**Background**
Clubs and home players want to practise strokes without a partner. They need a table tennis robot that works at the end of an ordinary table, shoots balls at the player, catches the returns and feeds them back by itself. The maker is a moulder of plastic sports goods with its own sewing room.

**Goals**
- Topspin, backspin and sidespin to either side, with spin set apart from speed. The direction of spin may be set by hand between exercises.
- Ball speed up to at least 14 m/s; at least 80 balls a minute at the fastest setting.
- From shot to shot, balls placed by themselves over the full table width in the last 0.8 m of the player's half.
- Returns caught over the full table width at table height, and over at least 1,350 mm at 0.5 m above it. Balls that leave over the sides of the robot's half are held back too.
- Room for 100 balls.
- The player changes settings from 4 m away.

**Constraints**
- Table: 2,740 x 1,525 mm, 760 mm high, top 17 to 25 mm thick. No drilling and no marks.
- Balls: 40.0 to 40.6 mm, 2.7 g.
- One person sets it up and folds it without tools. Folded, it fits a space of 900 x 400 x 400 mm; accessories may lie loose beside it.
- Mass at most 6.5 kg.
- Mains of 100 to 240 V, but only extra-low voltage on the robot, and at most 60 W into it.
- Indoor halls, with dust and lint on the balls.
- 10,000 a year. The maker's presses take no piece longer than 750 mm. Assembly is by hand, and there is no welding.

# The design

**What the brief asks of the structure**

With 100 balls the robot weighs (5.5 + 0.27) x 9.81 = 57 N, taking 5.5 kg as my mass estimate. Its centre lies about 125 mm outside the table's edge, so the table has to resist 7.1 N m. The balls weigh little; jams and reach set the drives.

**Hanging on the table and catching its full width**

1. **The robot hangs on the table's end.** A floor stand would put the muzzle at 760 + 256 = 1,016 mm, too long for the 900 mm space unless it telescopes. A hinged block carries a padded lip over the top and two legs under it. The leg tips bear 162 mm in from the edge, so they share 7.1 / 0.162 = 44 N. Each leg is 12 x 1.5 steel tube. At its pin hole, the weakest section, it sees about 48 MPa against a yield of 235 MPa. The mount is level on a 21 mm top. On 17 mm it leans about the table's edge by atan(4 / 162) = 1.4°. On 25 mm it bears on the lip's end, 73 mm in, and leans by up to atan(4 / 89) = 2.6°; the leg tips then share (7.1 + 57 x 0.073) / 0.089 = 127 N, and the legs see about 140 MPa.

2. **A small bucket with two folding troughs.** A single tray as wide as the table can't be moulded in a 750 mm press, nor stored. The bucket is 340 mm wide. Each trough is about 635 mm long and hinged 139 mm from the centre. The trays open to 763 mm out, level with the table's half width of 762.5 mm, and their rims reach 786 mm. Their floors fall by 3.5°, and the troughs rise by 2°, so balls roll home at 5.5°. With a rise of 3° the rims would stand up to 6 mm above the table's top near its corners, where a slow ball could stop. At 2° they lie 4.7 mm below it there; a 25 mm top tips the robot up about the lip's end, which lifts the rims' front by up to 90 x 4 / 89 = 4.0 mm and leaves 0.7 mm. That they stay below isn't shown: an error of 0.1 mm at the heel, 22 mm from the hinge, moves the rim at the table's corner by 0.1 x 624 / 22 = 2.8 mm. The heel's tolerance, or a way to adjust it, has to be worked out before release. A heel on the bucket's rim carries each trough only 22 mm from its hinge: 2.1 N m gives about 95 N there.

3. **A mesh net on a mast and two arms.** All are 12 x 1 steel tube. An arm in one piece would stand about 1,080 mm high when folded, so its curved end unplugs at a snap button. Rubber washers brake each arm with some 0.7 N m; a folded arm needs under 0.3 N m.

**Bringing one ball at a time to the head**

4. **A pickup wheel pushes the balls up a column.** A hopper above the head would need no lift, but someone would have to refill it. The passage is 43 mm wide, which leaves the largest ball 2.4 mm of play. Eight balls in column and elbow weigh 0.21 N, or 0.008 N m at the wheel's 38 mm radius. Jams need far more, so the four fingers are close-wound springs that bend past a trapped ball. At an estimated 0.13 N/mm, 20 mm of bend takes about 0.14 N m.

5. **Feed drive: 165 to 1.** Three stages of 60/12, 66/12 and 72/12 turn 5 mN m into 0.83 N m, or 0.6 N m after about 10% loss in each mesh. That bends four fingers at once. The wheel turns at 6,000 / 165 = 36 rpm. I expect three balls a turn, and a reflex sensor counts them. Two pairs of stirrers break up arches in the bucket, and a 0.3 mm steel leaf keeps the stack from dropping back.

**Speed, spin and aim**

6. **Two wheels, on a head that rolls.** One wheel ties spin to speed. Three wheels at 1.4 A each, with 0.8 A for the rest, take 5 A x 12 V = 60 W and leave nothing for speeding up. With two, the difference in speed gives the spin, and rolling the head by ±90° turns its direction, with a detent each 45°.

7. **Wheels of 50 mm directly on the motors.** The motors could reach 15,300 rpm, but the wheel carrier may ring above about 12,000, so the controller holds both wheels under 8,000 rpm. It reads their speed from the voltage that each motor makes in short gaps between its pulses. At the limit the treads run at π x 0.05 x 133 = 21 m/s. The ball slips, and I estimate 16 m/s. The gap is 38 mm, so the concave rubber treads squeeze the ball by 2 mm. A ball takes 0.35 J and slip about 0.6 J more, together 1.4 W at 90 a minute; each motor gives 6 W at that speed.

8. **Yaw by servo, ±22°.** The far target begins 2,105 mm from the yaw axis, which needs atan(762.5 / 2,105) = 19.9°. With about 0.5 kg held 93 mm out, 0.3 N m swings the head through all 44° in roughly a quarter of a second; balls come 0.67 s apart. A moulded collar carries the elbow, so the servo only turns it.

9. **Tilt by hand, 20° down to 30° up.** The head needs about 0.2 N m. A knob on an M4 stud, 16 mm from the pivot, holds about 1 N m when turned finger-tight.

**Supply and cables**

10. **An outside adapter gives 12 V, 4 A.** Steady running takes 3.6 A, so the controller lets one wheel speed up at a time. A rocker switch cuts every drive. A four-core cable enters the head from behind in a slack loop, and the roll stops keep it from winding up. The handset hangs on 4.5 m of cable.

**Making**

- Bucket, troughs, column, head shell and handset: ABS, injection moulded, with most walls 2 to 2.8 mm thick and draft along the main pull. At 10,000 a year the moulds pay, and slides form the cross holes.
- Mount block, hinge brackets, tilt yoke, wheel carrier and pole connectors: moulded PA6-GF30, for stiffness under steady load.
- Gears: acetal and PA6 in turn, so that unlike plastics mesh.
- Tubes: sawn or bent, drilled and powder-coated. Bolts and pins join them, so nothing is welded.
- Pole plate and check spring: stamped. Feed shaft, knob and wheel arbors: turned.
- Tyres: cured round their hubs. A glued ring could creep at 8,000 rpm.
- Net: polyester mesh. The wide panels are laser-cut, smaller ones die-cut, and all are sewn.
- Bought: motors, servo, sensor, display, adapter, spring stock for fingers and stirrers, bush and fasteners.

**Assembly and service**

1. Build the feeder: bush, pins, motor, pinion, transfer gears, shaft, main gear and its cover, pickup wheel, cheek, stirrers.
2. Build elbow, yaw drive and head as separate units.
3. Fit check spring, sensor, board and cables to the column from the rear, then feeder, elbow, clear cover, yaw drive, rear covers and head.
4. Bolt column and pole bracket to the bucket; add mount and troughs.
5. Hang the net on the troughs by its ten straps, then fit mast and arms and pull the net's sleeves over their ends.
6. Plug in the adapter; the handset's cable is plugged into the main board in step 3, before the rear covers close.

The main board lies behind its own cover, which is reached once the net's lower edge is freed. The check spring lies behind the pole bracket, which has to come off first.

**Check against the brief**

| Target | Verdict |
|---|---|
| Spin in all directions, apart from speed | Met by two wheels and ±90° of roll; the amount of spin is to be tested |
| 14 m/s | To be tested; estimate 16 m/s |
| 80 balls a minute | To be tested; the controller allows 90 |
| Full width in the last 0.8 m | Met without sidespin: 22° against 19.9°; sidespin bends the path, and whether the spare 2.1° covers that has to be worked out and tested |
| Catch at table height | Width met for balls that clear the mount: the trays open over 1,525 mm and their rims span 1,572 mm; the rims' height near the table's corners isn't shown (point 2); missed for slow balls at the mount, a weak spot, below |
| 1,350 mm wide at 0.5 m | Met: about 1,500 mm; the top edge is lowest at about 560 mm |
| Balls leaving over the sides | To be tested; each side net is 1,190 mm long and relies on wing and skirt for the rest |
| 100 balls | Met: about 60 fit in one layer in each trough |
| Settings from 4 m | Missed along the floor: 0.78 m down from the column and 4 m across make 4.78 m, against 4.5 m of cable; it must be lengthened, also for the rise to the player's hand |
| Tops of 17 to 25 mm, no marks | Met, with up to 2.6° of lean; rubber bears above and below the top, and only its edge can touch bare plastic, which carries no load there |
| Balls of 40.0 to 40.6 mm | Met: the passage up to the wheels is 43 mm |
| No tools | Met: hinges, straps and snap buttons; whether one person can manage it alone is still to be tried |
| 900 x 400 x 400 mm folded | Met by the frame: about 800 x 362 x 333 mm. The cable coil comes off and lies beside it; the net's bulk, with the arms' unplugged ends, is to be tried |
| 6.5 kg | Estimate 5.5 kg, to be weighed |
| Extra-low voltage, 60 W | Met: 12 V, 48 W, from an adapter for 100 to 240 V |
| Dust | To be tested; drain holes in bucket and troughs |
| 750 mm presses, no welding | Met: the longest moulding is about 635 mm |

Weak spots, of which the first must be tested and the second mended before release; the third stays open, and the fourth must be settled before release. The model doesn't yet have the guide for slow balls:

- The wheel carrier may ring above about 12,000 rpm, which the motors could reach, so balance matters. Ringing could shake a wheel loose, so the controller holds both wheels under 8,000 rpm, a third below that estimate; the treads then still run at π x 0.05 x 133 = 21 m/s against the ball's 16, but ringing, ball speed and spin have to be tested at that limit.
- In the middle the mount stands about 20 mm above the table's top over a width of 89 mm. A slow ball may stop there, so the catch over the full width is missed. The mount needs a guide that turns slow balls past it; its height, its slope and the way it folds with the lip have still to be worked out and tried.
- The last one or two balls may stay in the bucket. Its floor or the fingers' reach must change, unless the buyer, who has yet to be asked, can do without them.
- There is a pause key and a power switch, but no emergency stop. A risk assessment must settle before release whether one has to be added.

design.py (build123d, millimetres) builds the pieces and their assembly, and ends with product, the parts list, where each made piece names the folder of its shop programs. Its other words: bodies: what moves as one, the first standing still; joins: how the copies of a body hold; joints: a tree, each at 0 in the pose drawn; stops: copies that meet at the end of a range; couples: gears, screws, belts and cables; followers: pushed along until they touch; springs: their two ends; cables: drawn only; order: each copy with the way it comes from, and how far; show: about six seconds of the product at work; beside: lies by the product; slings: cloth or cord fast to two bodies; bends: pressed aside as the other moves; yearly: how many are made in a year; spec: the ratings, loads, sizes and flows of such a product; drives: what moves each axis; tools: tool points with their payload. Part 1 of 4:

FILE: design.py
"""Table-end table tennis robot: bucket, ball column, two-wheel head, folding troughs and net, wired handset."""

import math
from functools import cache

from build123d import *


# ---- General
BALL_D = 40  # ITTF ball, 40.0 to 40.6
PASSAGE_D = 43
WALL = 2.5
THIN = 2
DRAFT = 0.6
PILOT = {2.2: 1.7, 2.9: 2.3, 3.5: 2.7}  # cored holes for thread-forming screws
CLEAR = {2.2: 2.5, 2.5: 2.8, 2.9: 3.2, 3: 3.4, 3.5: 3.9, 4: 4.2, 5: 5.4, 6: 6.3}
BOSS_D = 6.5
LEAD_IN = 0.4
PEG_D, PEG_H = 5, 1.2  # spigots round the screws locate the halves of a housing
NUTS = {5: (8, 4.7, 1.5), 6: (10, 5.2, 1.8)}  # ISO 7040: across flats, height, collar
DRAIN_D = 6  # lets dust out of bucket and troughs
TUBE_D, TUBE_WALL, SPRING_PIN_D = 12, 1, 3

# ---- Bucket
BUCKET_W, BUCKET_D, RIM_Z, BUCKET_R, BUCKET_DRAFT = 340, 210, 111, 5, 2
MID_Y = BUCKET_D / 2
FOOT_H, FOOT_L, FOOT_SLANT = 14, 46, 11
TOWER_X, TOWER_Y, TOWER_Z = 92, 46, 198
RECESS_X, RECESS_Y, RECESS_Z = 45, 29, 54
WEB_Y, WEB_T, SHELF_Z, STOP_RIB_W = 37, 3.4, 138, 13
SIDE_HOLE, CHEEK_HOLE = (75, 83), (-158, 120)
BASIN_X, BASIN_FRONT, BASIN_BACK = 157, 18, 195
FUNNEL_Y, FUNNEL_Z = 88, 71  # the floor's valley lies within reach of the fingers and stirrers
FUNNEL_SLOPES = [(10, 6), (3, -22)]  # its rise outward and rearward, behind the valley and before it
WELL_LEFT, WELL_LANE, WELL_RIGHT, WELL_FRONT, WELL_STEP, WELL_BACK, WELL_Z = -29, 26.5, 54.5, 48, 88, 194, 22
STIRRER_X, STIRRER_SLOT_W, STIRRER_SLOT_Y = (-59, 64), 13, 57
CHEEK_Y, CHEEK_T, CHEEK_Z, CHEEK_R = 12, 3.8, 180, 25.5
COLUMN_BOLTS = [(x, z) for x in (-56, 56) for z in (133, 173)]

# ---- Troughs
HINGE_X, HINGE_Z, TROUGH_RISE = 139, 152, 2  # a steeper rise would lift the rims above the table's top
TROUGH_ROOT, TRAY_END, TROUGH_L, TROUGH_HALF, TROUGH_WALL = 12, 628, 648, 90, 2.8
TROUGH_RIM, ROOT_FLOOR, TIP_FLOOR, FLANGE_W, LIP_H = 31, -28, 10, 10, 10
BRACKET_R, BRACKET_HALF, BRACKET_STEP, BRACKET_L, BRACKET_Y, NOSE_T, BLOCK_T = 26, 29, 28, 58, 2, 7.8, 13
HINGE_BOSS_H = 8.4  # reaches the bucket's cheek
BRACKET_SCREWS = [(x, y) for x in (36, 50) for y in (-12, 12)]
OPENING_X, OPENING_SILL = (68, 440), 13
STRAP_AT, STRAP_W, STRAP_T, SLOT_Y = range(87, 588, 125), 20, 0.8, 94.5

# ---- Table mount
MOUNT_Y, MOUNT_Z, MOUNT_HALF, LUG_T = 28, 187, 44.5, 3
BLOCK_FRONT, BLOCK_MID, BLOCK_BACK, BLOCK_LOW, BLOCK_TOP = -54, 12, 42, 11, 29.5
LIP_Y, LIP_T, LIP_TOP, LIP_R, LIP_DRAFT, PAD_T = 24.5, 3.6, 103, 35, 0.55, 2
LUG_X, BOLT_ACCESS_D, MOUNT_BOLT_L = 46.3, 13, 110
TABLE_T = 21  # the robot hangs level on this top; on tops of 17 to 25 it leans by 2.6 degrees at most
LEG_SET = 4.5  # the tips stand this much too near the lip, which play and flex take back under the robot's weight
LEG_X, LEG_Z, LEG_START, LEG_CORNER, LEG_SPAN, LEG_R, LEG_SPREAD, LEG_PIN_Y = 30, 19.5, 18, -103, 188, 24, 24, -43
LEG_WALL, CAP_L, CAP_T = 1.5, 20, 1.5
LEG_TIP = LIP_Y - PAD_T - TABLE_T - CAP_T + LEG_SET

# ---- Column
COLUMN_Y, SPINE_HALF, SPINE_D, SPINE_LOW, SPINE_TOP = 163, 40, 41, 126, 486
ELBOW_ROOM_R, COLLAR_Z, COLLAR_H, LEDGE = 31, 400, 17, 11
SCREW_X, FEEDER_SCREW_Z, COVER_SCREW_Z, COLLAR_SCREW_Z = 34.5, 137, (201, 321), 408.5
REAR_SCREW_Z = (FEEDER_SCREW_Z, *COVER_SCREW_Z, COLLAR_SCREW_Z)
REAR_SEAM_Z = 190  # the board's cover ends above the pole bracket
EAR_X, EAR_T = 68, 3.6
COVER_LOW, COVER_TOP, COVER_PAD = 147, 399, 3.5
RIB_Z, RIB_R, RIB_WING_X, RIB_WING_H, LUG_SIZE = range(181, 382, BALL_D), 27, 37, 6, (11, 13)
PLAQUE_HALF, PLAQUE_Z = 14, (264, 298)
BOARD_W, BOARD_H, BOARD_T, BOARD_Z, BOARD_DEPTH = 66, 104, 1.6, 261, 27
BOARD_HOLES = [(x, y) for x in (-28.5, 28.5) for y in (-47, 47)]
SENSOR_Z, SENSOR_DEPTH, SENSOR_SCREW_X = 351, 31, 12
LEAF_T, LEAF_W, LEAF_DEPTH, LEAF_SCREW_Z, LEAF_NOSE = 0.3, 9, 31, (134, 144), (177, -13)  # rising balls push it aside, and the stack rests on its nose
PORT_DEPTH, JACK_Z, SWITCH_Z = 29, 345, 376
LEAD_DEPTH, HEAD_LEAD_Z, HANDSET_LEAD_Z, GROMMET_D, CABLE_D = 33, 335, 226, 8, 4
FEED_LEAD_X, SERVO_LEAD_X = -12, 18
HOUSING_HALF, HOUSING_BACK, HOUSING_H, TAIL_HALF, TAIL_H = 38, 39, 38, 12, 24
HOUSING_SCREWS = [(-31, 32), (31, 32)]
SERVO_X, SERVO_W, SERVO_H, SERVO_Z, SERVO_TAB, SERVO_HOLES = (-8, 27), 15, 29, 490, 9, (-11.5, 30.5)
HORN_W, HORN_L, HORN_Z = 8, 19, (479, 482.5)

# ---- Feeder
ROTOR_Y, ROTOR_Z, ROTOR_ANGLE, HUB_R, HUB_HALF, SOCKET_FLOOR, STIRRER_BOSS = 125, 92, 20, 13, 5.5, 5, 13.5
# Fingers and stirrers are close-wound springs, 0.13 N/mm at the tip: they lift the stack, but bend past a ball that they land on or that is one too many
COIL_D, COIL_WIRE, FINGER_L, STIRRER_L, TIP_STEM = 7, 1.4, 47, 55, 6
FINGER_ANGLES, STIRRER_ANGLES, STIRRER_PHASE = (0, 90, 180, 270), (0, 180), 45
PATH_R = COLUMN_Y - ROTOR_Y
CHANNEL_R = PATH_R + PASSAGE_D / 2
RAMP_ANGLE, RAMP_X = 32, -76.5
MODULE, PINION, WHEEL_TEETH, SHIFT, BACKLASH = 0.8, 12, (60, 66, 72), 0.3, 0.16
FEED_RATIO = math.prod(WHEEL_TEETH) / PINION**3
CENTRES = [MODULE * (PINION + teeth) / 2 for teeth in WHEEL_TEETH]
TRAIN_ANGLES = (-32, -98, -17)  # from each wheel to the pinion that drives it
PLATE_X = PASSAGE_D / 2
LAYER_X, GEAR_W, GEAR_COVER_X = (27, 33, 39.5), 5, 47.5
SHAFT_D, SHAFT_FLAT, SHAFT_X, BUSH_D, BUSH_X = 6, 2.3, (-62.5, 8, 33.7, 67.5), 9, 20
JOURNAL_D, SPACER_D, SPACER_L = 8.6, 10, 40
GEAR_PIN_X, GEAR_PIN_L = 22.7, 26
CHEEK_SCREWS = [(-45, -47.5), (0, -64), (63.5, 26)]
GEAR_COVER_SCREWS = [(-23, 25), (-8, -41), (64, -30)]
MOTOR_D, MOTOR_L, MOTOR_SHAFT_D, MOTOR_SHAFT_L, MOTOR_BOSS_D, MOTOR_HOLES = 27.7, 32.6, 2.3, 12, 10, 16  # 365-size can motor

# ---- Elbow and head
SHOT_Z, TILT_Y, BEND_R, ELBOW_BORE = 466, 113, 45, 44
BEND_Z = SHOT_Z - BEND_R
YAW_RANGE, YAW_STOP, TILT_RANGE = 22, 25, (-20, 30)
PIVOT_X, PIVOT_R, EAR_WALL = 30, 7.2, 3.6
SHOULDER_D, SHOULDER_L, SHOULDER_THREAD_L = 5.5, 4, 6  # DIN 923 M4
INSERT_HOLE, INSERT_L = 5.6, 5.7  # heat-set M4 inserts
CLAMP_R, CLAMP_SLOT_W = 16, 4.4  # the knob clamps the right ear behind the pivot
ELBOW_SCREWS = [(17, 44), (-32.5, 12.5)]
FLANGE_Z, FLANGE_R, SLEEVE_D, SLEEVE_END = 7.5, 38, 50, 24
HEAD_W, HEAD_H, HEAD_BACK, HEAD_RIM, HEAD_CORNER = 100, 160, 11, 71, 10
WAIST_X, WAIST_Y, WAIST_FLARE = 41, 7, 24
NECK_END, CLIP_GROOVE_D, CLIP_T, CLIP_LUG = 19, 47, 2, 6.9  # circlip DIN 471, 50 mm; the shell's bosses pass outside its lugs
DETENT_R, DETENT_ANGLE, DETENT_BALL, DETENT_DEPTH, DIMPLE = 35.5, 45, 4, 14, 0.5  # flanks of 41 degrees, which free at about 0.3 N m
SPRING_WIRE, SPRING_FREE = 0.5, 14
ROLL_PIN_R, ROLL_PIN_D = 42, 6
WHEEL_D, WHEEL_W, WHEEL_GAP, WHEEL_Z = 50, 15, 38, 45
RIM_D, RIM_W, TYRE_BORE = 38, 11, 31  # the tyre is vulcanised all round the hub's rim
WHEEL_Y = (WHEEL_D + WHEEL_GAP) / 2
MOTOR_FACE_X, MOTOR_WALL_X, ARBOR_AF, ARBOR_X = -11.5, -30, 7, (-8, 9.5)
BARREL_D, BARREL_Z, CARRIER_SCREW_X, CARRIER_LUG_Z = 47.5, (25, 88.5), 34.5, 29
FACE_SCREWS, FACE_BOSS_Z, FACE_WELL_D = [(36, 66), (-36, -66)], 60, 7.5
VENT_Y, VENT_SIZE, VENT_SCREW, VENT_T, VENT_PITCH = 48, 42, 17, 1.6, 9.5
FACE_EDGE, FACE_SLOPE, RING_SEAT, RING_D, RING_H, RING_TICKS = 78, 6, 80, 60, 11, 16
LENS_Y, LENS_W, LENS_EDGES, LENS_T, SOCKET_D, SOCKET_L = 73.2, 26, (-3.2, 6.5), 1, 5.5, 7
HEAD_LEAD, HEAD_GROMMET_D = (-21, -64), 14  # the cable's plug passes this hole
HEAD_BOARD_SIZE, HEAD_BOARD_AT, HEAD_BOARD_Z, HEAD_BOARD_HOLES = (28, 26), (-32, -42), 18.5, [(-10.5, -9.5), (10.5, 9.5)]
KNOB_D, KNOB_H, KNOB_EDGE, KNOB_NECK, KNOB_NECK_D = 18, 6, 0.5, 10.5, 12
STUD_D, STUD_L, STUD_PLAIN = 4, 9, 1.5  # M4

# ---- Net frame
POLE_Y, ARM_X, ARM_Z, ARM_RISE, ARM_FOLD = 240, 30, 129, 36.5, 48
POLE_START, POLE_END, COLLAR_T = -11, 642, 3
PLUG_D, PLUG_L, PLUG_BORES, BOW_PIN_AT = 9.7, 37, (7, 5), 20
BUTTON_AT, BUTTON_D, BUTTON_PROUD, BUTTON_STRIP = 27, 6, 1.5, (4, 0.3)
BOW_R, BOW_START, BOW_END, BOW_ANGLE, BOW_ROLL = 280, 40, 25, 67, 32
MAST_FOOT, MAST_BOLT_Z, MAST_ANGLE = 120, 150, 62
HOLDER_HALF, HOLDER_Z, HOLDER_PLATE_T, HOLDER_FLOOR = 80, (108, 187), 2.28, 6.3
WASHER_D, WASHER_T, WASHER_SQUEEZE = 30, 2, 0.4  # rubber washers brake the arms with some 0.7 N m
HOLDER_SCREWS = [(-15, 176), (15, 176)]
ARM_REST_AT, ARM_REST_D, DRIVER_D = 44, 13, 8
SLEEVE_T = 1

# ---- Net: knitted mesh, drawn as plain cloth
NET_T, TAPE_T, TAPE_W, SEAM_W, NET_Y = 0.5, 1, 9, 10, 210
NET_FOLD, NET_FOLDS, NET_FACET, NET_FOLD_R, NET_SAG, HEM_GAP = 14, 3, 60, 20, 17, 9
WING_APEX, WING_CORNER = (738, 72, 850), (794, -3, 195)
WING_PLEATS = [(556, -5), (632, -30), (578, -46)]
SKIRT_APEX, SKIRT_HEM = (515, 30, -70), [(765, 152), (725, 108), (680, 68), (630, 32), (570, 2)]
SKIRT_FOOT_X = (564, 535)
CURTAIN_X, CURTAIN_W, CURTAIN_LOW, CURTAIN_DROP = (-524, -264, 264, 524), 224, 316, 28
TAIL_X, TAIL_Y, TAIL_W, TAIL_TURNS = (355, 580), 50, 140, 6  # unrolled it is 1190 long, and its loop goes over the table's net post
LOOP_L, LOOP_W, LOOP_TAPE = 110, 26, 6
HEM_PAD_W = 50
TAB_X, TAB_W, TAB_L = 744, 12, 40

# ---- Handset
HANDSET_W, HANDSET_L, HANDSET_H, HANDSET_R, HANDSET_SEAM = 62, 160, 20, 8, 9
HANDSET_AT = (20, -190)
KEYBOARD_W, KEYBOARD_L, KEYBOARD_Z = 55, 152, 10.4
LCD_W, LCD_H, LCD_Y = 47, 36, 56
PANEL_W, PANEL_Y, PANEL_DEPTH = 54, (-73, 35), 0.3
KEY_D, RUN_KEY_D, ROCKER_W, ROCKER_L, ROCKER_THROW = 10.5, 12.5, 12, 19.5, 5.5
KEYS = [(x, y) for y in (25, 8.5, -8) for x in (-16, 0, 16)]
RUN_KEY = KEYS.pop(7)
ROCKERS = [(x, y) for y in (-30, -59) for x in (-15.5, 15.5)]
HANDSET_SCREWS = [(x, y) for x in (-24, 24) for y in (-73, 33)]
HANDSET_POSTS = [(0, -45), (-24, -17), (24, -17), (0, 70)]
ADAPTER_AT = (95, 275)


# ---- Drawing aids: outlines lie in XY, and moulded pieces are drawn along z
def sin(angle):
    return math.sin(math.radians(angle))


def cos(angle):
    return math.cos(math.radians(angle))


def tan(angle):
    return math.tan(math.radians(angle))


def polar(radius, angle, centre=(0, 0)):
    return centre[0] + radius * cos(angle), centre[1] + radius * sin(angle)


def upright(edges):
    face = Face(Wire(edges))
    return face if face.normal_at().Z > 0 else Face(Wire([edge.reversed() for edge in edges[::-1]]))


def outline(*corners):
    """A face through corners (x, y), or (x, y, radius) where one is rounded."""
    points, turns = [Vector(c[0], c[1]) for c in corners], []
    for k, (point, corner) in enumerate(zip(points, corners)):
        if len(corner) > 2 and corner[2]:
            back, on = (points[k - 1] - point).normalized(), (points[(k + 1) % len(points)] - point).normalized()
            half = back.get_angle(on) / 2
            reach, rise = corner[2] / tan(half), corner[2] / sin(half) - corner[2]
            turns.append([point + back * reach, point + (back + on).normalized() * rise, point + on * reach])
        else:
            turns.append([point])
    return joined(turns)


def joined(turns):
    """A face from points and three-point arcs, with straight lines between them."""
    edges = []
    for turn, following in zip(turns, turns[1:] + turns[:1]):
        if len(turn) == 3:
            edges.append(Edge.make_three_point_arc(*turn))
        if (Vector(turn[-1]) - Vector(following[0])).length > 1e-6:
            edges.append(Edge.make_line(turn[-1], following[0]))
    return upright(edges)


def arc(radius, start, end, centre=(0, 0)):
    return [polar(radius, angle, centre) for angle in (start, (start + end) / 2, end)]


def oblong(x0, x1, y0, y1, radius=0):
    x0, x1, y0, y1 = *sorted((x0, x1)), *sorted((y0, y1))
    return outline((x0, y0, radius), (x1, y0, radius), (x1, y1, radius), (x0, y1, radius))


def centred(width, height, radius=0, at=(0, 0)):
    return oblong(at[0] - width / 2, at[0] + width / 2, at[1] - height / 2, at[1] + height / 2, radius)


def disc(diameter, at=(0, 0)):
    return Face(Wire.make_circle(diameter / 2, Plane((*at, 0))))


def hexagon(across_flats):
    return outline(*(polar(across_flats / 2 / cos(30), angle) for angle in range(0, 360, 60)))


def belt(*circles):
    """The face inside a belt round circles (centre, radius), given anticlockwise."""
    normals = []
    for (a, ra), (b, rb) in zip(circles, circles[1:] + circles[:1]):
        normals.append(math.degrees(math.atan2(b[1] - a[1], b[0] - a[0]) - math.acos((ra - rb) / math.dist(a, b))))
    return joined([arc(r, normals[k - 1], normals[k - 1] + (normals[k] - normals[k - 1]) % 360, c) for k, (c, r) in enumerate(circles)])


def inset(corners, distance):
    """The corners of an anticlockwise polygon, moved inward."""
    points, moved = [Vector(c) for c in corners], []
    for k, point in enumerate(points):
        a, b = (Vector(0, 0, 1).cross(way).normalized() for way in (point - points[k - 1], points[(k + 1) % len(points)] - point))
        moved.append(tuple(point + (a + b) * (distance / (1 + a.dot(b))))[:2])
    return moved


def prism(face, z0, z1, draft=0.0):
    """The face drawn from z0 to z1, narrowing by the draft."""
    height = abs(z1 - z0)
    solid = Solid.extrude_taper(face, (0, 0, height), draft) if draft else Solid.extrude(face, (0, 0, height))
    return Pos(0, 0, z0) * (solid if z1 > z0 else solid.mirror(Plane.XY))


def wedge(low, high):
    """A six-sided solid between two level rectangles (x0, x1, y0, y1, z)."""
    a, b = ([(x0, y0, z), (x1, y0, z), (x1, y1, z), (x0, y1, z)] for x0, x1, y0, y1, z in (low, high))
    sides = [a[::-1], b, *([a[k - 1], a[k], b[k], b[k - 1]] for k in range(4))]
    return Solid(Shell([Face(Wire.make_polygon(side)) for side in sides])).fix()


def rod(diameter, start, end, draft=0.0):
    way = Vector(end) - Vector(start)
    plane = Plane(start, z_dir=way)
    if draft:
        return Solid.make_cone(diameter / 2, diameter / 2 - way.length * tan(draft), way.length, plane)
    return Solid.make_cylinder(diameter / 2, way.length, plane)


def turned(*profile):
    """The solid of a profile (radius, z) about z."""
    return Solid.revolve(Plane.XZ * outline(*profile), 360, Axis.Z)


def pad(face, z0, z1, draft=DRAFT, on=Plane.XY):
    add(on * prism(face, z0, z1, draft))


def pocket(face, z0, z1, draft=DRAFT, on=Plane.XY):
    add(on * prism(face, z0, z1, draft), mode=Mode.SUBTRACT)


def bosses(diameter, places, z0, z1, draft=DRAFT):
    add([rod(diameter, (*at, z0), (*at, z1), draft) for at in places])


def holes(diameter, places, z0, z1, draft=0.0):
    add([rod(diameter, (*at, z0), (*at, z1), draft) for at in places], mode=Mode.SUBTRACT)


def cored(diameter, places, mouth, end):
    """Holes on tapered pins; they have their diameter 4 below the mouth."""
    holes(diameter + 8 * tan(DRAFT), places, mouth, end, DRAFT)


def lead_in(diameter, places, mouth, way):
    """Chamfers the mouths of holes that run up (1) or down (-1) from there."""
    holes(diameter + 2 * LEAD_IN, places, mouth, mouth + way * LEAD_IN, 45)


def cut(*solids):
    add(list(solids), mode=Mode.SUBTRACT)


def aim(at, way):
    return Plane(at, z_dir=way).location


def facing_front(x, y, z):
    """A frame seen from the front: x across, y up, z toward the table."""
    return Plane((x, y, z), x_dir=(1, 0, 0), z_dir=(0, -1, 0)).location


def facing_right(x, y, z):
    """A frame seen from the right: x to the rear, y up, z to the right."""
    return Plane((x, y, z), x_dir=(0, 1, 0), z_dir=(1, 0, 0)).location


def spot(frame, *point):
    return tuple((frame * Pos(*point)).position)


SIDES = (-1, 1)


# ---- Bucket
def floor_z(x, y):
    return FUNNEL_Z + max(abs(x) * tan(across) + (y - FUNNEL_Y) * tan(along) for across, along in FUNNEL_SLOPES)


def bucket_form(inward):
    """The bucket's outer form, or with a wall's thickness the room under it."""
    lean = tan(BUCKET_DRAFT)
    front, rise = RIM_Z * lean + inward, TOWER_Z - RIM_Z - inward
    with BuildPart() as form:
        pad(centred(BUCKET_W - 2 * inward, BUCKET_D - 2 * inward, max(BUCKET_R + 2 - inward, BUCKET_R - 0.5), (0, MID_Y)), 0, RIM_Z - inward, BUCKET_DRAFT)
        # Basin with a floor that falls to the pickup
        plan = [(-BASIN_X, BASIN_FRONT), (-TOWER_X - 2, TOWER_Y + 1), (TOWER_X + 2, TOWER_Y + 1), (BASIN_X, BASIN_FRONT), (BASIN_X, BASIN_BACK), (-BASIN_X, BASIN_BACK)]
        basin = prism(outline(*inset(plan, -inward)), RIM_Z, WELL_Z, DRAFT)
        for across, along in FUNNEL_SLOPES:
            for side in SIDES:
                basin = basin.split(Plane((0, FUNNEL_Y, FUNNEL_Z - inward), z_dir=(-side * tan(across), -tan(along), 1)))
        cut(basin)
        # Hollow tower; the recess for the mount leaves two posts, and up to the shelf a box beam between them
        low, high = TOWER_X - inward, TOWER_X - inward - rise * lean
        add(wedge((-low, low, front - inward * lean, TOWER_Y - inward, RIM_Z - inward), (-high, high, front + rise * lean, TOWER_Y - inward - rise * lean, RIM_Z + rise)))
        half, back = (size + inward + (TOWER_Z - RECESS_Z) * tan(DRAFT) for size in (RECESS_X, RECESS_Y))
        pocket(oblong(-half, half, -5, back), TOWER_Z, RECESS_Z - inward)
        pocket(oblong(-half, half, -5, TOWER_Y + 5), TOWER_Z, SHELF_Z - inward)
        # Hollow rib that the mount bears on in use
        nose = MOUNT_Y - BLOCK_LOW + inward + 0.05 - (SHELF_Z - RECESS_Z) * tan(DRAFT)
        pad(oblong(inward - STOP_RIB_W / 2, STOP_RIB_W / 2 - inward, nose, RECESS_Y + 6), RECESS_Z - inward, SHELF_Z - inward)
        # Well for the feeder, and slots in which the stirrers dip
        well = [(WELL_LEFT, WELL_FRONT), (WELL_LANE, WELL_FRONT), (WELL_LANE, WELL_STEP), (WELL_RIGHT, WELL_STEP), (WELL_RIGHT, WELL_BACK), (WELL_LEFT, WELL_BACK)]
        pocket(outline(*inset(well, -inward - 0.5)), RIM_Z - 10, WELL_Z - inward)
        for x in STIRRER_X:
            pocket(oblong(x - STIRRER_SLOT_W / 2 - inward, x + STIRRER_SLOT_W / 2 + inward, STIRRER_SLOT_Y - inward, WELL_BACK + inward), RIM_Z - 10, WELL_Z - inward)
    return form.part


def foot_gaps():
    """What is open between the four feet."""
    across, along = (outline((-half + FOOT_L - FOOT_SLANT / FOOT_H, -1), (half - FOOT_L + FOOT_SLANT / FOOT_H, -1), (half - FOOT_L - FOOT_SLANT, FOOT_H), (-half + FOOT_L + FOOT_SLANT, FOOT_H)) for half in (BUCKET_W / 2, MID_Y))
    return [Plane.XZ * prism(across, 1, -BUCKET_D - 1), Pos(0, MID_Y, 0) * (Plane.YZ * prism(along, -BUCKET_W / 2 - 1, BUCKET_W / 2 + 1))]


def cheek_half(z):
    """Half the thickness of a hinge cheek at that height."""
    return CHEEK_T / 2 - (z - RIM_Z) * tan(0.5)


POST_INSIDE = LUG_X + WALL
MOUNT_NUT_X = RECESS_X + WALL + (MOUNT_Z + 3 - RECESS_Z) * tan(DRAFT)  # on the sloping wall


def bucket_cross_holes():
    """Holes across the draw, by the way that their pins leave."""
    rear = BUCKET_D - CHEEK_Y
    hinges = [(side * HINGE_X, HINGE_Z) for side in SIDES]
    mount = {side: [(d, (side * x, MOUNT_Y, MOUNT_Z)) for d, x in ((CLEAR[6], RECESS_X), (BOLT_ACCESS_D, POST_INSIDE + (side > 0) * NUTS[6][1]))] for side in SIDES}
    return {
        "-Y": [(CLEAR[6], (x, CHEEK_Y + 3, z)) for x, z in hinges] + [(d, (CHEEK_HOLE[0], CHEEK_Y + y, CHEEK_HOLE[1])) for d, y in ((CLEAR[3], 3), (8, -1))],
        "+Y": [(CLEAR[6], (x, rear - 3, z)) for x, z in hinges] + [(CLEAR[5], (x, rear - 3, z)) for x, z in COLUMN_BOLTS],
        "-X": [*mount[-1], (CLEAR[4], (7 - BUCKET_W / 2, *SIDE_HOLE))],
        "+X": mount[1],
    }


WAYS = {"+X": Vector(1, 0, 0), "-X": Vector(-1, 0, 0), "+Y": Vector(0, 1, 0), "-Y": Vector(0, -1, 0), "+Z": Vector(0, 0, 1), "-Z": Vector(0, 0, -1)}


def side_pins(cross_holes, length):
    return {way: [rod(d, start, Vector(start) + WAYS[way] * length) for d, start in pins] for way, pins in cross_holes.items()}


def cross_holes(pins, length):
    cut(*(pin for group in side_pins(pins, length).values() for pin in group))


@cache
def make_bucket():
    with BuildPart() as bucket:
        add(bucket_form(0))
        # Web between the posts, on which the raised mount lies
        pad(oblong(-RECESS_X - 2, RECESS_X + 2, WEB_Y, WEB_Y + WEB_T), SHELF_Z, TOWER_Z)
        # Hinge cheeks; the rear ones run on to the column
        for side in SIDES:
            for y, inner in ((CHEEK_Y, TOWER_X - 4.5), (BUCKET_D - CHEEK_Y, SPINE_HALF + 1)):
                edge = HINGE_X + CHEEK_R
                shape = [[(inner, RIM_Z)], [(edge + 0.5, RIM_Z)], arc(CHEEK_R, 0.7, 75, (HINGE_X, HINGE_Z)), [(HINGE_X - 7, CHEEK_Z)], [(inner + 0.8, CHEEK_Z)]]
                plate = Plane.XZ * prism(joined([[(side * x, z) for x, z in turn] for turn in shape]), 0, -BUCKET_D)
                add(plate & wedge((-edge - 1, edge + 1, y - cheek_half(RIM_Z), y + cheek_half(RIM_Z), RIM_Z), (-edge - 1, edge + 1, y - cheek_half(TOWER_Z), y + cheek_half(TOWER_Z), TOWER_Z)))
                # Three ribs on its inner face hold the hinge's nut
                face = y + math.copysign(CHEEK_T / 2 + 4, MID_Y - y)
                pitch, corner = NUTS[6][0] / 2 + 0.75, NUTS[6][0] / 2 / cos(30) + 0.05
                for x, top in ((-pitch, HINGE_Z + 4), (0, HINGE_Z - corner), (pitch, HINGE_Z + 4)):
                    pad(oblong(side * HINGE_X + x - 1.1, side * HINGE_X + x + 1.1, y, face), RIM_Z - 9, top, 0.5)
            gusset = side * HOLDER_HALF
            add(wedge((gusset - 1.7, gusset + 1.7, BASIN_BACK - 34, BASIN_BACK + 2, floor_z(gusset, BASIN_BACK - 34) - 1), (gusset - 0.8, gusset + 0.8, BASIN_BACK - 6, BASIN_BACK + 2, CHEEK_Z - 3)))
        cut(bucket_form(WALL))
        cut(*foot_gaps())
        # Two ribs in the right post hold the nut of the mount's bolt
        for y in (MOUNT_Y + side * (NUTS[6][0] / 2 + 1) for side in SIDES):
            pad(oblong(POST_INSIDE - 1, POST_INSIDE + NUTS[6][1], y - 1, y + 1), TOWER_Z - 1, MOUNT_Z - 6)
        cross_holes(bucket_cross_holes(), 50)
        holes(DRAIN_D, [(0, MID_Y)], WELL_Z, WELL_Z - WALL)
    return bucket.part


# ---- Trough and its hinge bracket; x runs out from the hinge
FALL = (TIP_FLOOR - ROOT_FLOOR) / (TRAY_END - TROUGH_ROOT)


def tray_form(inward):
    half = TROUGH_HALF - inward - 0.1
    with BuildPart() as form:
        pad(outline((-20, -half), (TRAY_END - inward, -half, 24 - inward), (TRAY_END - inward, half, 24 - inward), (-20, half)), TROUGH_RIM, ROOT_FLOOR - 5, 1)
        split(bisect_by=Plane((TROUGH_ROOT, 0, ROOT_FLOOR + inward), z_dir=(-FALL, 0, 1)))
        floor = form.faces().sort_by(Axis.Z)[0]
        fillet([edge for edge in floor.edges() if edge.center().X > 0], 7 - inward)
    return form.part


def trough_pads():
    """Flat seats for the brackets, one on each side."""
    return {way: Plane.XZ * prism(oblong(BRACKET_STEP - 1, BRACKET_L + 1, -19, TROUGH_RIM), -side * TROUGH_HALF, -side * (TROUGH_HALF + 60)) for way, side in (("-Y", -1), ("+Y", 1))}


def trough_openings():
    top = TROUGH_RIM - LIP_H - 0.5
    sill = [(x, ROOT_FLOOR + (x - TROUGH_ROOT) * FALL + OPENING_SILL, 3) for x in OPENING_X]
    window = outline(*sill, *((x, top, 3) for x in OPENING_X[::-1]))
    return {way: Plane.XZ * prism(window, -side * (TROUGH_HALF - 4), -side * (TROUGH_HALF + 60)) for way, side in (("-Y", -1), ("+Y", 1))}


def trough_cross_holes():
    return {way: [(CLEAR[3.5], (x, side * (TROUGH_HALF - 5), z)) for x, z in BRACKET_SCREWS] for way, side in (("-Y", -1), ("+Y", 1))}


def rim_form(inward):
    half = TROUGH_HALF + FLANGE_W - inward
    with BuildPart() as form:
        pad(outline((BRACKET_L + 3 + inward, -half), (TROUGH_L - inward, -half, 34 - inward), (TROUGH_L - inward, half, 34 - inward), (BRACKET_L + 3 + inward, half)), TROUGH_RIM - LIP_H, TROUGH_RIM - inward, 1)
        fillet([edge for edge in form.faces().sort_by(Axis.Z)[-1].edges() if edge.center().X > BRACKET_L + 10], 3.5 - inward)
    return form.part


@cache
def make_trough():
    with BuildPart() as trough:
        add(rim_form(0))
        cut(rim_form(WALL))
        add(tray_form(0))
        # Seats for the brackets
        for side in SIDES:
            pad(oblong(BRACKET_STEP - 1, BRACKET_L + 1, side * (TROUGH_HALF - 2), side * TROUGH_HALF), -19, TROUGH_RIM, 0)
        # Heel that rests on the bucket's rim
        level, depth = Rot(0, TROUGH_RISE, 0), RIM_Z - HINGE_Z
        x = spot(level, BASIN_X - HINGE_X + 4, 0, depth)[0]
        pad(centred(2.6, 150, 0, (x, 0)), -24, depth - 3, 1)
        add([wedge((x, x + 3, y - 0.6, y + 0.6, depth + 1), (x, x + 30, y - 0.9, y + 0.9, -23)) for y in (-60, -20, 20, 60)])
        cut(level * prism(centred(100, 160), depth, depth - 10))
        cut(tray_form(TROUGH_WALL))
        cut(wedge((-30, TROUGH_ROOT + 0.6, -100, 100, ROOT_FLOOR - 10), (-30, TROUGH_ROOT + 2, -100, 100, TROUGH_RIM + 1)))
        # Slots for the net's straps
        cut(*(prism(centred(STRAP_W + 2, 3, 1, (x, side * SLOT_Y)), TROUGH_RIM - 3, TROUGH_RIM + 1) for x in STRAP_AT for side in SIDES))
        cut(*trough_openings().values())
        cross_holes(trough_cross_holes(), 10)
        holes(DRAIN_D, [(TRAY_END / 2, 0)], ROOT_FLOOR, TIP_FLOOR)
    return trough.part


def bracket_form(inward):
    nose = joined([arc(BRACKET_R - inward, 100, 260), [(BRACKET_STEP - 12, inward - BRACKET_R)], [(BRACKET_STEP - 4, inward - BRACKET_HALF)], [(BRACKET_L - inward, inward - BRACKET_HALF)],
                   [(BRACKET_L - inward, BRACKET_HALF - inward)], [(BRACKET_STEP - 4, BRACKET_HALF - inward)], [(BRACKET_STEP - 12, BRACKET_R - inward)]])
    return prism(nose, -BLOCK_T, -inward, 1)


def bracket_step():
    """Room for the bucket's cheek behind the nose."""
    return prism(oblong(-60, BRACKET_STEP + 1, -60, 60), -BLOCK_T, -NOSE_T, 1)


@cache
def make_hinge_bracket():
    with BuildPart() as bracket:
        add(bracket_form(0))
        cut(bracket_form(WALL), bracket_step())
        add(wedge((BRACKET_STEP + 0.1, BRACKET_STEP + 2.3, -BRACKET_HALF + 1, BRACKET_HALF - 1, -BLOCK_T), (BRACKET_STEP, BRACKET_STEP + 2.5, -BRACKET_HALF + 1, BRACKET_HALF - 1, -1)))
        bosses(13, [(0, 0)], -1, -HINGE_BOSS_H)
        bosses(8, BRACKET_SCREWS, -1, -BLOCK_T)
        cored(CLEAR[6], [(0, 0)], -HINGE_BOSS_H, 0)
        cored(PILOT[3.5], BRACKET_SCREWS, -BLOCK_T, -2)
    return bracket.part


# ---- Table mount, about its hinge
def lip_outline(foot):
    return outline((-MOUNT_HALF + 0.2, foot), (MOUNT_HALF - 0.2, foot), (MOUNT_HALF - 1, LIP_TOP, LIP_R), (-MOUNT_HALF + 1, LIP_TOP, LIP_R))


def mount_room():
    return prism(oblong(-MOUNT_HALF + 3, MOUNT_HALF - 3, BLOCK_FRONT + 3, BLOCK_BACK - 3, 1), BLOCK_LOW, BLOCK_TOP - WALL, DRAFT)


def mount_cross_holes():
    return {"-Y": [(TUBE_D + 0.4, (side * LEG_X, BLOCK_MID + 4, LEG_Z)) for side in SIDES],
            "-X": [(CLEAR[6], (-MOUNT_HALF + 5, 0, 0))], "+X": [(CLEAR[6], (MOUNT_HALF - 5, 0, 0))]}


@cache
def make_mount_block():
    with BuildPart() as block:
        pad(oblong(-MOUNT_HALF, MOUNT_HALF, BLOCK_FRONT, BLOCK_BACK, 3), BLOCK_LOW, BLOCK_TOP)
        cut(mount_room())
        pad(oblong(-MOUNT_HALF + 2, MOUNT_HALF - 2, BLOCK_MID, BLOCK_MID + 3), BLOCK_TOP - 1, BLOCK_LOW)
        pad(oblong(-1.5, 1.5, BLOCK_FRONT + 2, BLOCK_BACK - 2), BLOCK_TOP - 1, BLOCK_LOW)
        # Hinge lugs
        for side in SIDES:
            lug = Plane.YZ * prism(joined([[(-18, BLOCK_LOW)], arc(8, 215, 360), [(8.5, BLOCK_LOW)]]), 0, side * MOUNT_HALF)
            add(lug & prism(oblong(side * (MOUNT_HALF - LUG_T), side * MOUNT_HALF, -20, 20), BLOCK_LOW, -9, DRAFT))
            add(rod(12, (side * (MOUNT_HALF - 1), 0, 0), (side * LUG_X, 0, 0)))
        # Lip, with ribs on the side that is up in use
        taper = (LIP_TOP - BLOCK_TOP) * tan(LIP_DRAFT)
        add((Plane.XZ * prism(lip_outline(BLOCK_TOP - 1), 0, -BLOCK_BACK)) & wedge((-50, 50, LIP_Y, LIP_Y + LIP_T, BLOCK_TOP - 1), (-50, 50, LIP_Y + taper, LIP_Y + LIP_T - taper, LIP_TOP)))
        add([wedge((x - 1.3, x + 1.3, LIP_Y + 2, BLOCK_BACK - 1, BLOCK_TOP - 1), (x - 0.7, x + 0.7, LIP_Y + 2, LIP_Y + LIP_T, LIP_TOP - 12)) for x in range(-30, 31, 12)])
        cross_holes(mount_cross_holes(), 70)
        # Slots in which the legs' pins swing
        for side in SIDES:
            swing = outline((-1.6 * side, 0), (-1.6 * side, 14), (side * (14 * tan(LEG_SPREAD) + 1.6 / cos(LEG_SPREAD)), 14), (side * 1.6 / cos(LEG_SPREAD), 0))
            pocket(Pos(side * LEG_X, LEG_Z) * swing, -LEG_PIN_Y - 1.7, -LEG_PIN_Y + 1.7, 0, Plane.XZ)
    return block.part


PAD_OUTLINE = [(-MOUNT_HALF + 0.5, 0, 2), (MOUNT_HALF - 0.5, 0, 2), (MOUNT_HALF - 0.5, LIP_TOP - BLOCK_TOP - 1, LIP_R), (-MOUNT_HALF + 0.5, LIP_TOP - BLOCK_TOP - 1, LIP_R)]


@cache
def make_lip_pad():
    with BuildPart() as lip_pad:
        extrude(outline(*PAD_OUTLINE), PAD_T)
    return lip_pad.part


def bent_path(steps):
    """A centre line in XY that starts along x: lengths, and (angle, radius) for bends to the left."""
    at, heading, edges = (0, 0), 0, []
    for step in steps:
        if isinstance(step, tuple):
            angle, radius = step
            points = arc(radius, heading - 90, heading - 90 + angle, polar(radius, heading + 90, at))
            edges.append(Edge.make_three_point_arc(*points))
            at, heading = points[-1], heading + angle
        else:
            edges.append(Edge.make_line(at, at := polar(step, heading, at)))
    return Wire(edges)


def bent_tube(steps, diameter=TUBE_D, wall=TUBE_WALL):
    with BuildPart() as tube:
        with BuildSketch(Plane.YZ):
            Circle(diameter / 2)
            Circle(diameter / 2 - wall, mode=Mode.SUBTRACT)
        sweep(path=bent_path(steps))
    return tube.part


LEG_STEPS = (LEG_START - LEG_CORNER - LEG_R, (90, LEG_R), LEG_SPAN - 2 * LEG_R, (90, LEG_R), LEG_TIP - LEG_CORNER - LEG_R)
LEG_PIN_AT = LEG_START - LEG_PIN_Y


@cache
def make_leg():
    with BuildPart() as leg:
        add(bent_tube(LEG_STEPS, wall=LEG_WALL))
        cut(rod(SPRING_PIN_D, (LEG_PIN_AT, -TUBE_D, 0), (LEG_PIN_AT, TUBE_D, 0)))
    return leg.part


# ---- Column: x across, y the height above the floor, z forward from the ball's path
def spine_form(inward):
    """The spine's outer form, or with a wall's thickness the room behind it."""
    bore, room = PASSAGE_D / 2 + inward, ELBOW_ROOM_R + inward
    with BuildPart() as form:
        pad(oblong(-SPINE_HALF + inward, SPINE_HALF - inward, SPINE_LOW + inward - 0.4, SPINE_TOP - inward), -SPINE_D, -inward)
        top = SPINE_TOP - WALL - 0.4 + 2 * inward
        channel = turned((0, SPINE_LOW - 5), (bore, SPINE_LOW - 5), (bore, COLLAR_Z - 4 - inward), (room, COLLAR_Z - 1 - inward), (room, top - 0.6), (0, top))
        cut(Rot(-90, 0, 0) * Rot(0, 0, -90) * channel)
    return form.part


def spine_cross_holes():
    wall = SPINE_HALF - WALL - 2
    return {"+X": [(8.2, (wall, JACK_Z, -PORT_DEPTH))],
            "+Y": [(PILOT[2.9], (x, SPINE_TOP - WALL - 6, -depth)) for x, depth in HOUSING_SCREWS]}


def switch_window(length):
    """Cut-out of 19.2 x 12.9 for a KCD1 rocker switch."""
    return Plane.YZ * prism(centred(19.2, 12.9, 0, (SWITCH_Z, -PORT_DEPTH)), SPINE_HALF - WALL - 2, SPINE_HALF + length)


def spine_windows():
    """Where the check spring and the ball sensor reach into the channel."""
    return [prism(face, -SENSOR_DEPTH + 4, -PASSAGE_D / 2 + 3, 1) for face in (oblong(-LEAF_W / 2 - 1, LEAF_W / 2 + 1, LEAF_NOSE[0] - 20, LEAF_NOSE[0] + 9), centred(12, 8, 1, (0, SENSOR_Z)))]


def horn_notch():
    return prism(oblong(-7, 7, SPINE_TOP - 5, SPINE_TOP + 1), LEDGE + 1, -HORN_L - 3, 1)


def lead_notches():
    """For the leads of the feed motor and the servo."""
    return [prism(centred(7, 10, 0, at), -SPINE_D, depth - SPINE_D, 2) for at, depth in (((FEED_LEAD_X, SPINE_LOW), 15), ((SERVO_LEAD_X, SPINE_TOP), 11))]


def grommet_notches():
    """Open to the rear edge, so that the cables are laid in with their plugs on."""
    r = GROMMET_D / 2
    return [Plane.YZ * prism(joined([[(z - r - 0.1, -SPINE_D)], [(z + r + 0.1, -SPINE_D)], arc(r, 1, 179, (z, -LEAD_DEPTH))]), WALL + 1 - SPINE_HALF, -SPINE_HALF - 1) for z in (HEAD_LEAD_Z, HANDSET_LEAD_Z)]


@cache
def make_spine():
    through = [(side * SCREW_X, z) for side in SIDES for z in REAR_SCREW_Z]
    board = [(x, BOARD_Z + y) for x, y in BOARD_HOLES]
    small = [(side * SENSOR_SCREW_X, SENSOR_Z) for side in SIDES] + [(0, z) for z in LEAF_SCREW_Z]
    with BuildPart() as spine:
        add(spine_form(0))
        cut(spine_form(WALL))
        # Ledge under the top housing, and the ears that are bolted to the bucket
        top = SPINE_TOP - SPINE_D * tan(DRAFT)
        pad(oblong(-HOUSING_HALF, HOUSING_HALF, top - WALL, top), 0, LEDGE)
        for side in SIDES:
            pad(outline((side * (SPINE_HALF - 1), SPINE_LOW), (side * EAR_X, SPINE_LOW, 4), (side * EAR_X, CHEEK_Z, 4), (side * (SPINE_HALF - 1), CHEEK_Z)), -SPINE_D, -SPINE_D + EAR_T)
        for x, z in COLUMN_BOLTS:
            bosses(12, [(x, z)], -SPINE_D + 1, COLUMN_Y - (BUCKET_D - CHEEK_Y + cheek_half(z) + 0.03))
        holes(CLEAR[5], COLUMN_BOLTS, -SPINE_D, -SPINE_D + 5)
        for x, depth in HOUSING_SCREWS:
            add(prism(oblong(x - 3, x + 3, SPINE_TOP - WALL - 4, SPINE_TOP - 1), -WALL, -depth - 3.5, DRAFT) & spine_form(1))
        # Bosses for the covers, the board, the sensor and the check spring
        for x, z in through:
            side = math.copysign(1, x)
            pad(outline((x - side * 3.2, z - 3.2, 3), (x + side * 4.2, z - 3.2), (x + side * 4.2, z + 3.2), (x - side * 3.2, z + 3.2, 3)), -1, -SPINE_D, 0.55)
        bosses(BOSS_D, board, -1, -BOARD_DEPTH)
        for x, z in board:
            pad(oblong(x, math.copysign(PASSAGE_D / 2 + 1, x), z - 1, z + 1), -1, -8)
        add([rod(5.2, (*at, -math.sqrt((PASSAGE_D / 2 + 1) ** 2 - max(abs(at[0]) - 2.6, 0) ** 2) + 3), (*at, -SENSOR_DEPTH), DRAFT) & spine_form(WALL) for at in small])
        for mouth in (0, -SPINE_D):
            cored(PILOT[2.9], through, mouth, -SPINE_D / 2)
        cored(PILOT[2.9], board, -BOARD_DEPTH, -WALL)
        cored(PILOT[2.2], small, -SENSOR_DEPTH, -SENSOR_DEPTH + 7.5)
        cut(*spine_windows(), horn_notch(), switch_window(1), *lead_notches(), *grommet_notches())
        cross_holes(spine_cross_holes(), 6)
    return spine.part


def spine_cover(low, high):
    """A plate on the spine's rear, with lips that locate it between the walls."""
    rows = [z for z in REAR_SCREW_Z if low < z < high]
    with BuildPart() as cover:
        pad(oblong(-SPINE_HALF, SPINE_HALF, low, high, 1), 0, -THIN)
        for side in SIDES:
            for start, end in zip(rows, [*rows[1:], high]):
                pad(oblong(side * (SPINE_HALF - WALL - 1.6), side * (SPINE_HALF - WALL - 0.2), start + 6, end - 6), 0, 2)
        holes(CLEAR[2.9], [(side * SCREW_X, z) for side in SIDES for z in rows], 0, -THIN)
    return cover.part


@cache
def make_rear_cover():
    with BuildPart() as cover:
        add(spine_cover(REAR_SEAM_Z, SPINE_TOP))
        # Tongues that close the grommets' notches
        for z in (HEAD_LEAD_Z, HANDSET_LEAD_Z):
            pad(centred(WALL - 0.4, GROMMET_D - 0.4, 0, (WALL / 2 - SPINE_HALF, z)), 0, SPINE_D - LEAD_DEPTH - GROMMET_D / 2, 1)
        cut(*(prism(centred(40, 2.5, 1, (0, BOARD_Z + y)), 0, -THIN) for y in (-42, -36, -30, 30, 36, 42)))  # vents
    return cover.part


@cache
def make_spring_cover():
    return spine_cover(SPINE_LOW, REAR_SEAM_Z - 0.4)


@cache
def make_clear_cover():
    bore, skin = PASSAGE_D / 2, PASSAGE_D / 2 + THIN
    screws = [(side * SCREW_X, z) for side in SIDES for z in COVER_SCREW_Z]
    along = Rot(-90, 0, 0) * Rot(0, 0, 90)
    ribs = [corner for z in RIB_Z for corner in ((skin, z - 1.2), (RIB_R, z - 0.7), (RIB_R, z + 0.7), (skin, z + 1.2))]
    with BuildPart() as cover:
        add(along * turned((0, COVER_LOW), (skin, COVER_LOW + 1), *ribs, (skin, COVER_TOP - 1), (0, COVER_TOP)))
        split(bisect_by=Plane.XY)
        pad(oblong(-SPINE_HALF + 1, SPINE_HALF - 1, COVER_LOW + 1.5, COVER_TOP - 1.5, 2), 0, THIN)
        # Two ribs along it, and the flat for the maker's label
        for side in SIDES:
            pad(oblong(side * 16.5, side * 18.5, COVER_LOW + 3, COVER_TOP - 3), 13, 19.5, 2)
        pad(oblong(-PLAQUE_HALF, PLAQUE_HALF, *PLAQUE_Z, 1), 17, skin + 0.2, 2)
        # The hoops run out over the flanges, and the screws sit on rectangular lugs
        for z in RIB_Z:
            pad(centred(2 * RIB_WING_X, 1.6, 0, (0, z)), THIN, RIB_WING_H, 2)
        for at in screws:
            pad(centred(*LUG_SIZE, 1, at), 0, COVER_PAD, 2)
        cut(along * rod(2 * bore, (0, 0, SPINE_LOW), (0, 0, COLLAR_Z + 5)))
        holes(CLEAR[2.9], screws, 0, COVER_PAD)
    return cover.part


def leaf_rows():
    """The check spring's edge, its folds and its tip."""
    line = [(LEAF_SCREW_Z[0] - 4.5, -LEAF_DEPTH - LEAF_T / 2), (LEAF_SCREW_Z[1] + 6, -LEAF_DEPTH - LEAF_T / 2), LEAF_NOSE, (LEAF_NOSE[0] + 3.2, -19)]
    return [[(-LEAF_W / 2, y, z), (LEAF_W / 2, y, z)] for y, z in line]


LEAF_R = 2


@cache
def make_check_spring():
    with BuildPart() as leaf:
        add(folded(leaf_rows(), LEAF_T, LEAF_R))
        holes(CLEAR[2.2], [(0, z) for z in LEAF_SCREW_Z], -LEAF_DEPTH + 1, -LEAF_DEPTH - 2)
    return leaf.part


# ---- Top housing and yaw collar, upright on the yaw axis
MAST_AT = (0, POLE_Y - COLUMN_Y)
TAIL_END = MAST_AT[1] + 13


def housing_form(inward):
    with BuildPart() as form:
        pad(oblong(-HOUSING_HALF + inward, HOUSING_HALF - inward, -LEDGE + inward, HOUSING_BACK - inward, 3.5 - inward), 0, HOUSING_H - inward, 1)
        fillet(form.faces().sort_by(Axis.Z)[-1].edges(), 2.4 - inward)
        pad(oblong(-TAIL_HALF + inward, TAIL_HALF - inward, HOUSING_BACK - 5, TAIL_END - inward, 3.5 - inward), 0, TAIL_H - inward, 1)
    return form.part


def housing_wells():
    """For its two screws and for the mast."""
    return [*(rod(7.6, (*at, HOUSING_H), (*at, WALL), DRAFT) for at in HOUSING_SCREWS), rod(TUBE_D + 0.6, (*MAST_AT, TAIL_H), (*MAST_AT, TAIL_H - 8), DRAFT)]


@cache
def make_top_housing():
    posts = [(x, 0) for x in SERVO_HOLES]
    seat = SERVO_Z + SERVO_TAB - SPINE_TOP
    with BuildPart() as housing:
        add(housing_form(0))
        cut(housing_form(THIN))
        bosses(11.4, HOUSING_SCREWS, HOUSING_H - 1, 0)
        bosses(5.4, posts, HOUSING_H - 1, seat)
        bosses(TUBE_D + 4.6, [MAST_AT], TAIL_H - 1, TAIL_H - 8)
        cut(*housing_wells())
        holes(CLEAR[2.9], HOUSING_SCREWS, 0, WALL)
        cored(PILOT[2.2], posts, seat, seat + 20)
    return housing.part


SPIGOT_D = ELBOW_BORE + 2 * WALL
STOP_R, STOP_D, STOP_LUG = 32, 6, 7


def collar_cross_holes():
    return {"-Y": [(CLEAR[2.9], (side * SCREW_X, 0.5, COLLAR_SCREW_Z - COLLAR_Z)) for side in SIDES]}


STOP_ANGLE = YAW_STOP + math.degrees(math.asin((STOP_LUG + STOP_D / 2) / STOP_R))
YAW_STOPS = [polar(STOP_R, -90 + side * STOP_ANGLE) for side in SIDES]


def stop_rooms():
    return [prism(belt(((x, y), 1.5), ((x * 0.9, y * 0.9), 1.5)), 0, COLLAR_H - 3.5, DRAFT) for x, y in YAW_STOPS]

@cache
def make_yaw_collar():
    with BuildPart() as collar:
        bosses(SPIGOT_D + 6.4, [(0, 0)], 0, COLLAR_H)
        pad(oblong(-SPINE_HALF + 0.5, SPINE_HALF - 0.5, -COVER_PAD, 0.08), 0, COLLAR_H - 2, 0.5)
        # Ribs that centre it in the spine, and posts that stop the elbow
        for angle in (25, 90, 155):
            pad(Rot(0, 0, angle) * oblong(SPIGOT_D / 2 + 2, ELBOW_ROOM_R - 0.15, -1, 1), 0, COLLAR_H - 2, 0.5)
        for x, y in YAW_STOPS:
            pad(belt(((x, y), STOP_D / 2 + 0.2), ((x * 0.85, y * 0.85), STOP_D / 2 + 0.2)), 0, COLLAR_H - 1)
        bosses(STOP_D, YAW_STOPS, COLLAR_H - 1, COLLAR_H + 3)
        cut(*stop_rooms())
        holes(2.8, YAW_STOPS, COLLAR_H + 3, COLLAR_H - 3.5, DRAFT)
        holes(SPIGOT_D + 0.6, [(0, 0)], COLLAR_H, 0, 0.5)
        cross_holes(collar_cross_holes(), 5)
    return collar.part


# ---- Feeder, about the rotor's axis: x to the rear, y up, z to the right
SECOND_AT = polar(CENTRES[2], TRAIN_ANGLES[2])
FIRST_AT = polar(CENTRES[1], TRAIN_ANGLES[1], SECOND_AT)
MOTOR_AT = polar(CENTRES[0], TRAIN_ANGLES[0], FIRST_AT)
FEED_MOTOR_SCREWS = [polar(MOTOR_HOLES / 2, TRAIN_ANGLES[0] + side * 90, MOTOR_AT) for side in SIDES]
RISER_TOP = COVER_LOW - ROTOR_Z - 0.5
STRIPPER_X = PATH_R - PASSAGE_D / 2
SPINE_FOOT = SPINE_LOW - ROTOR_Z - 1
CHEEK_SEAT = -PLATE_X - WALL - PEG_H


def gearbox_outline(gap):
    tips = [MODULE * (teeth / 2 + 1 - SHIFT) + gap for teeth in WHEEL_TEETH]
    return belt(((0, 0), tips[2]), (FIRST_AT, tips[0]), (MOTOR_AT, 10.5 + gap), (SECOND_AT, tips[1]))


def ramp_y(radius, x):
    return -radius / cos(RAMP_ANGLE) - x * tan(RAMP_ANGLE)


def channel_back(radius):
    """The ramp, the bend round the rotor and the start of the riser."""
    return [[(RAMP_X, ramp_y(radius, RAMP_X))], arc(radius, 270 - RAMP_ANGLE, 360), [(radius, SPINE_FOOT)]]


def feeder_side(side):
    """What the housing and the cheek share: the plate, the stripper rib and the tab on the spine."""
    inner, outer = side * PLATE_X, side * (PLATE_X + WALL)
    sill = [[(x, floor_z(PLATE_X, ROTOR_Y + x) - ROTOR_Z - 0.3)] for x in (-30, -42, RAMP_X)]  # level with the bucket's floor
    plan = channel_back(CHANNEL_R + 3.2) + [[(PATH_R - 0.2, SPINE_FOOT)], [(PATH_R - 0.2, RISER_TOP)], [(STRIPPER_X - 4, RISER_TOP)], [(-12, 8)], *sill]
    with BuildPart() as plate:
        pad(joined(plan), inner, outer, 0)
        bosses(BOSS_D + 1.1, CHEEK_SCREWS, inner, outer, 0)
        pad(oblong(STRIPPER_X - WALL, STRIPPER_X, 13, RISER_TOP - 0.5), inner, side * (HUB_HALF + 1))
        pad(oblong(PATH_R - COVER_PAD, PATH_R + 0.04, FEEDER_SCREW_Z - ROTOR_Z - 7, RISER_TOP - 0.5), side * (PLATE_X + 1), side * (SPINE_HALF - 0.5), 0.5)
    return plate.part


def feeder_cross_holes(side):
    return {"-X": [(CLEAR[2.9], (PATH_R + 1, FEEDER_SCREW_Z - ROTOR_Z, side * SCREW_X))]}


@cache
def make_feeder_housing():
    back = PLATE_X + WALL
    channel = joined(channel_back(CHANNEL_R - 0.2) + [turn[::-1] for turn in channel_back(CHANNEL_R + 2.8)[::-1]])
    with BuildPart() as housing:
        add(feeder_side(1))
        pad(gearbox_outline(3.4), PLATE_X, back, 0)
        bosses(BOSS_D + 0.5, GEAR_COVER_SCREWS, PLATE_X, back, 0)
        # Ball channel, with the bosses for the cheek
        pad(channel, PLATE_X, -PLATE_X, 0.55)
        bosses(BOSS_D + 0.3, CHEEK_SCREWS, PLATE_X, -PLATE_X, 0.55)
        bosses(PEG_D, CHEEK_SCREWS, -PLATE_X, -PLATE_X - PEG_H, 5)
        # Gear case
        add(prism(gearbox_outline(3.2), back, GEAR_COVER_X, DRAFT) - prism(gearbox_outline(1.2), GEAR_COVER_X, back, DRAFT))
        bosses(BOSS_D, GEAR_COVER_SCREWS, back, GEAR_COVER_X)
        bosses(BUSH_D + 5, [(0, 0)], back, LAYER_X[1] - 1)
        bosses(BUSH_D + 5, [(0, 0)], PLATE_X, BUSH_X)
        bosses(7, [FIRST_AT], back, LAYER_X[0] - 0.3)
        bosses(7, [SECOND_AT], back, LAYER_X[1] - 0.3)
        holes(BUSH_D - 0.08, [(0, 0)], BUSH_X, LAYER_X[1])
        lead_in(BUSH_D - 0.08, [(0, 0)], LAYER_X[1] - 1, -1)
        for at, top in ((FIRST_AT, LAYER_X[0]), (SECOND_AT, LAYER_X[1])):
            holes(2.98, [at], top, GEAR_PIN_X)  # the 3 mm pin is shut in between this floor and the cover
            lead_in(2.98, [at], top - 0.3, -1)
        holes(MOTOR_BOSS_D + 0.2, [MOTOR_AT], PLATE_X, back)
        holes(CLEAR[2.5], FEED_MOTOR_SCREWS, PLATE_X, back)
        cored(PILOT[2.9], CHEEK_SCREWS, -PLATE_X - PEG_H, -PLATE_X + 12)
        holes(3.4, CHEEK_SCREWS, back, -PLATE_X + 12, DRAFT)
        cored(PILOT[2.9], GEAR_COVER_SCREWS, GEAR_COVER_X, back)
        cross_holes(feeder_cross_holes(1), 6)
    return housing.part


@cache
def make_feeder_cheek():
    with BuildPart() as cheek:
        add(feeder_side(-1))
        bosses(BOSS_D, CHEEK_SCREWS, -PLATE_X - WALL, CHEEK_SEAT, 5)
        holes(PEG_D + 0.1, CHEEK_SCREWS, -PLATE_X, -PLATE_X - PEG_H - 0.2, 5)
        holes(CLEAR[2.9], CHEEK_SCREWS, -PLATE_X, CHEEK_SEAT)
        holes(SPACER_D + 1, [(0, 0)], -PLATE_X, -PLATE_X - WALL)
        cross_holes(feeder_cross_holes(-1), 6)
    return cheek.part


@cache
def make_gear_cover():
    with BuildPart() as cover:
        pad(gearbox_outline(3), 0, WALL, 0)
        bosses(BOSS_D + 0.5, GEAR_COVER_SCREWS, 0, WALL, 0)
        bosses(7, [FIRST_AT], 0, LAYER_X[2] - 0.2 - GEAR_COVER_X)
        bosses(7, [SECOND_AT], 0, -1.2)
        holes(3.25, [FIRST_AT, SECOND_AT], -9, GEAR_PIN_X + GEAR_PIN_L + 0.1 - GEAR_COVER_X, 0.5)
        holes(JOURNAL_D + 0.2, [(0, 0)], 0, WALL)
        lead_in(JOURNAL_D + 0.2, [(0, 0)], 0, 1)
        holes(CLEAR[2.9], GEAR_COVER_SCREWS, 0, WALL)
    return cover.part


def gear_outline(teeth, shift):
    """Involute teeth of 20 degrees, the first on +x."""
    pitch = MODULE * teeth / 2
    base, tip, root = pitch * cos(20), pitch + MODULE * (1 + shift), pitch - MODULE * (1.25 - shift)
    involute = lambda r: math.sqrt((r / base) ** 2 - 1) - math.acos(base / r)
    half = lambda r: math.degrees((MODULE * (math.pi / 2 + 2 * shift * tan(20)) - BACKLASH / 2) / (2 * pitch) + involute(pitch) - involute(r))
    start, turns = max(base, root), []
    radii = (start, (start + tip) / 2, tip)
    for middle in (360 * k / teeth for k in range(teeth)):
        feet = [[[polar(root, middle + side * half(start))]] if root < base else [] for side in SIDES]
        turns += [*feet[0], [polar(r, middle - half(r)) for r in radii], [polar(r, middle + half(r)) for r in radii[::-1]], *feet[1]]
    return joined(turns)
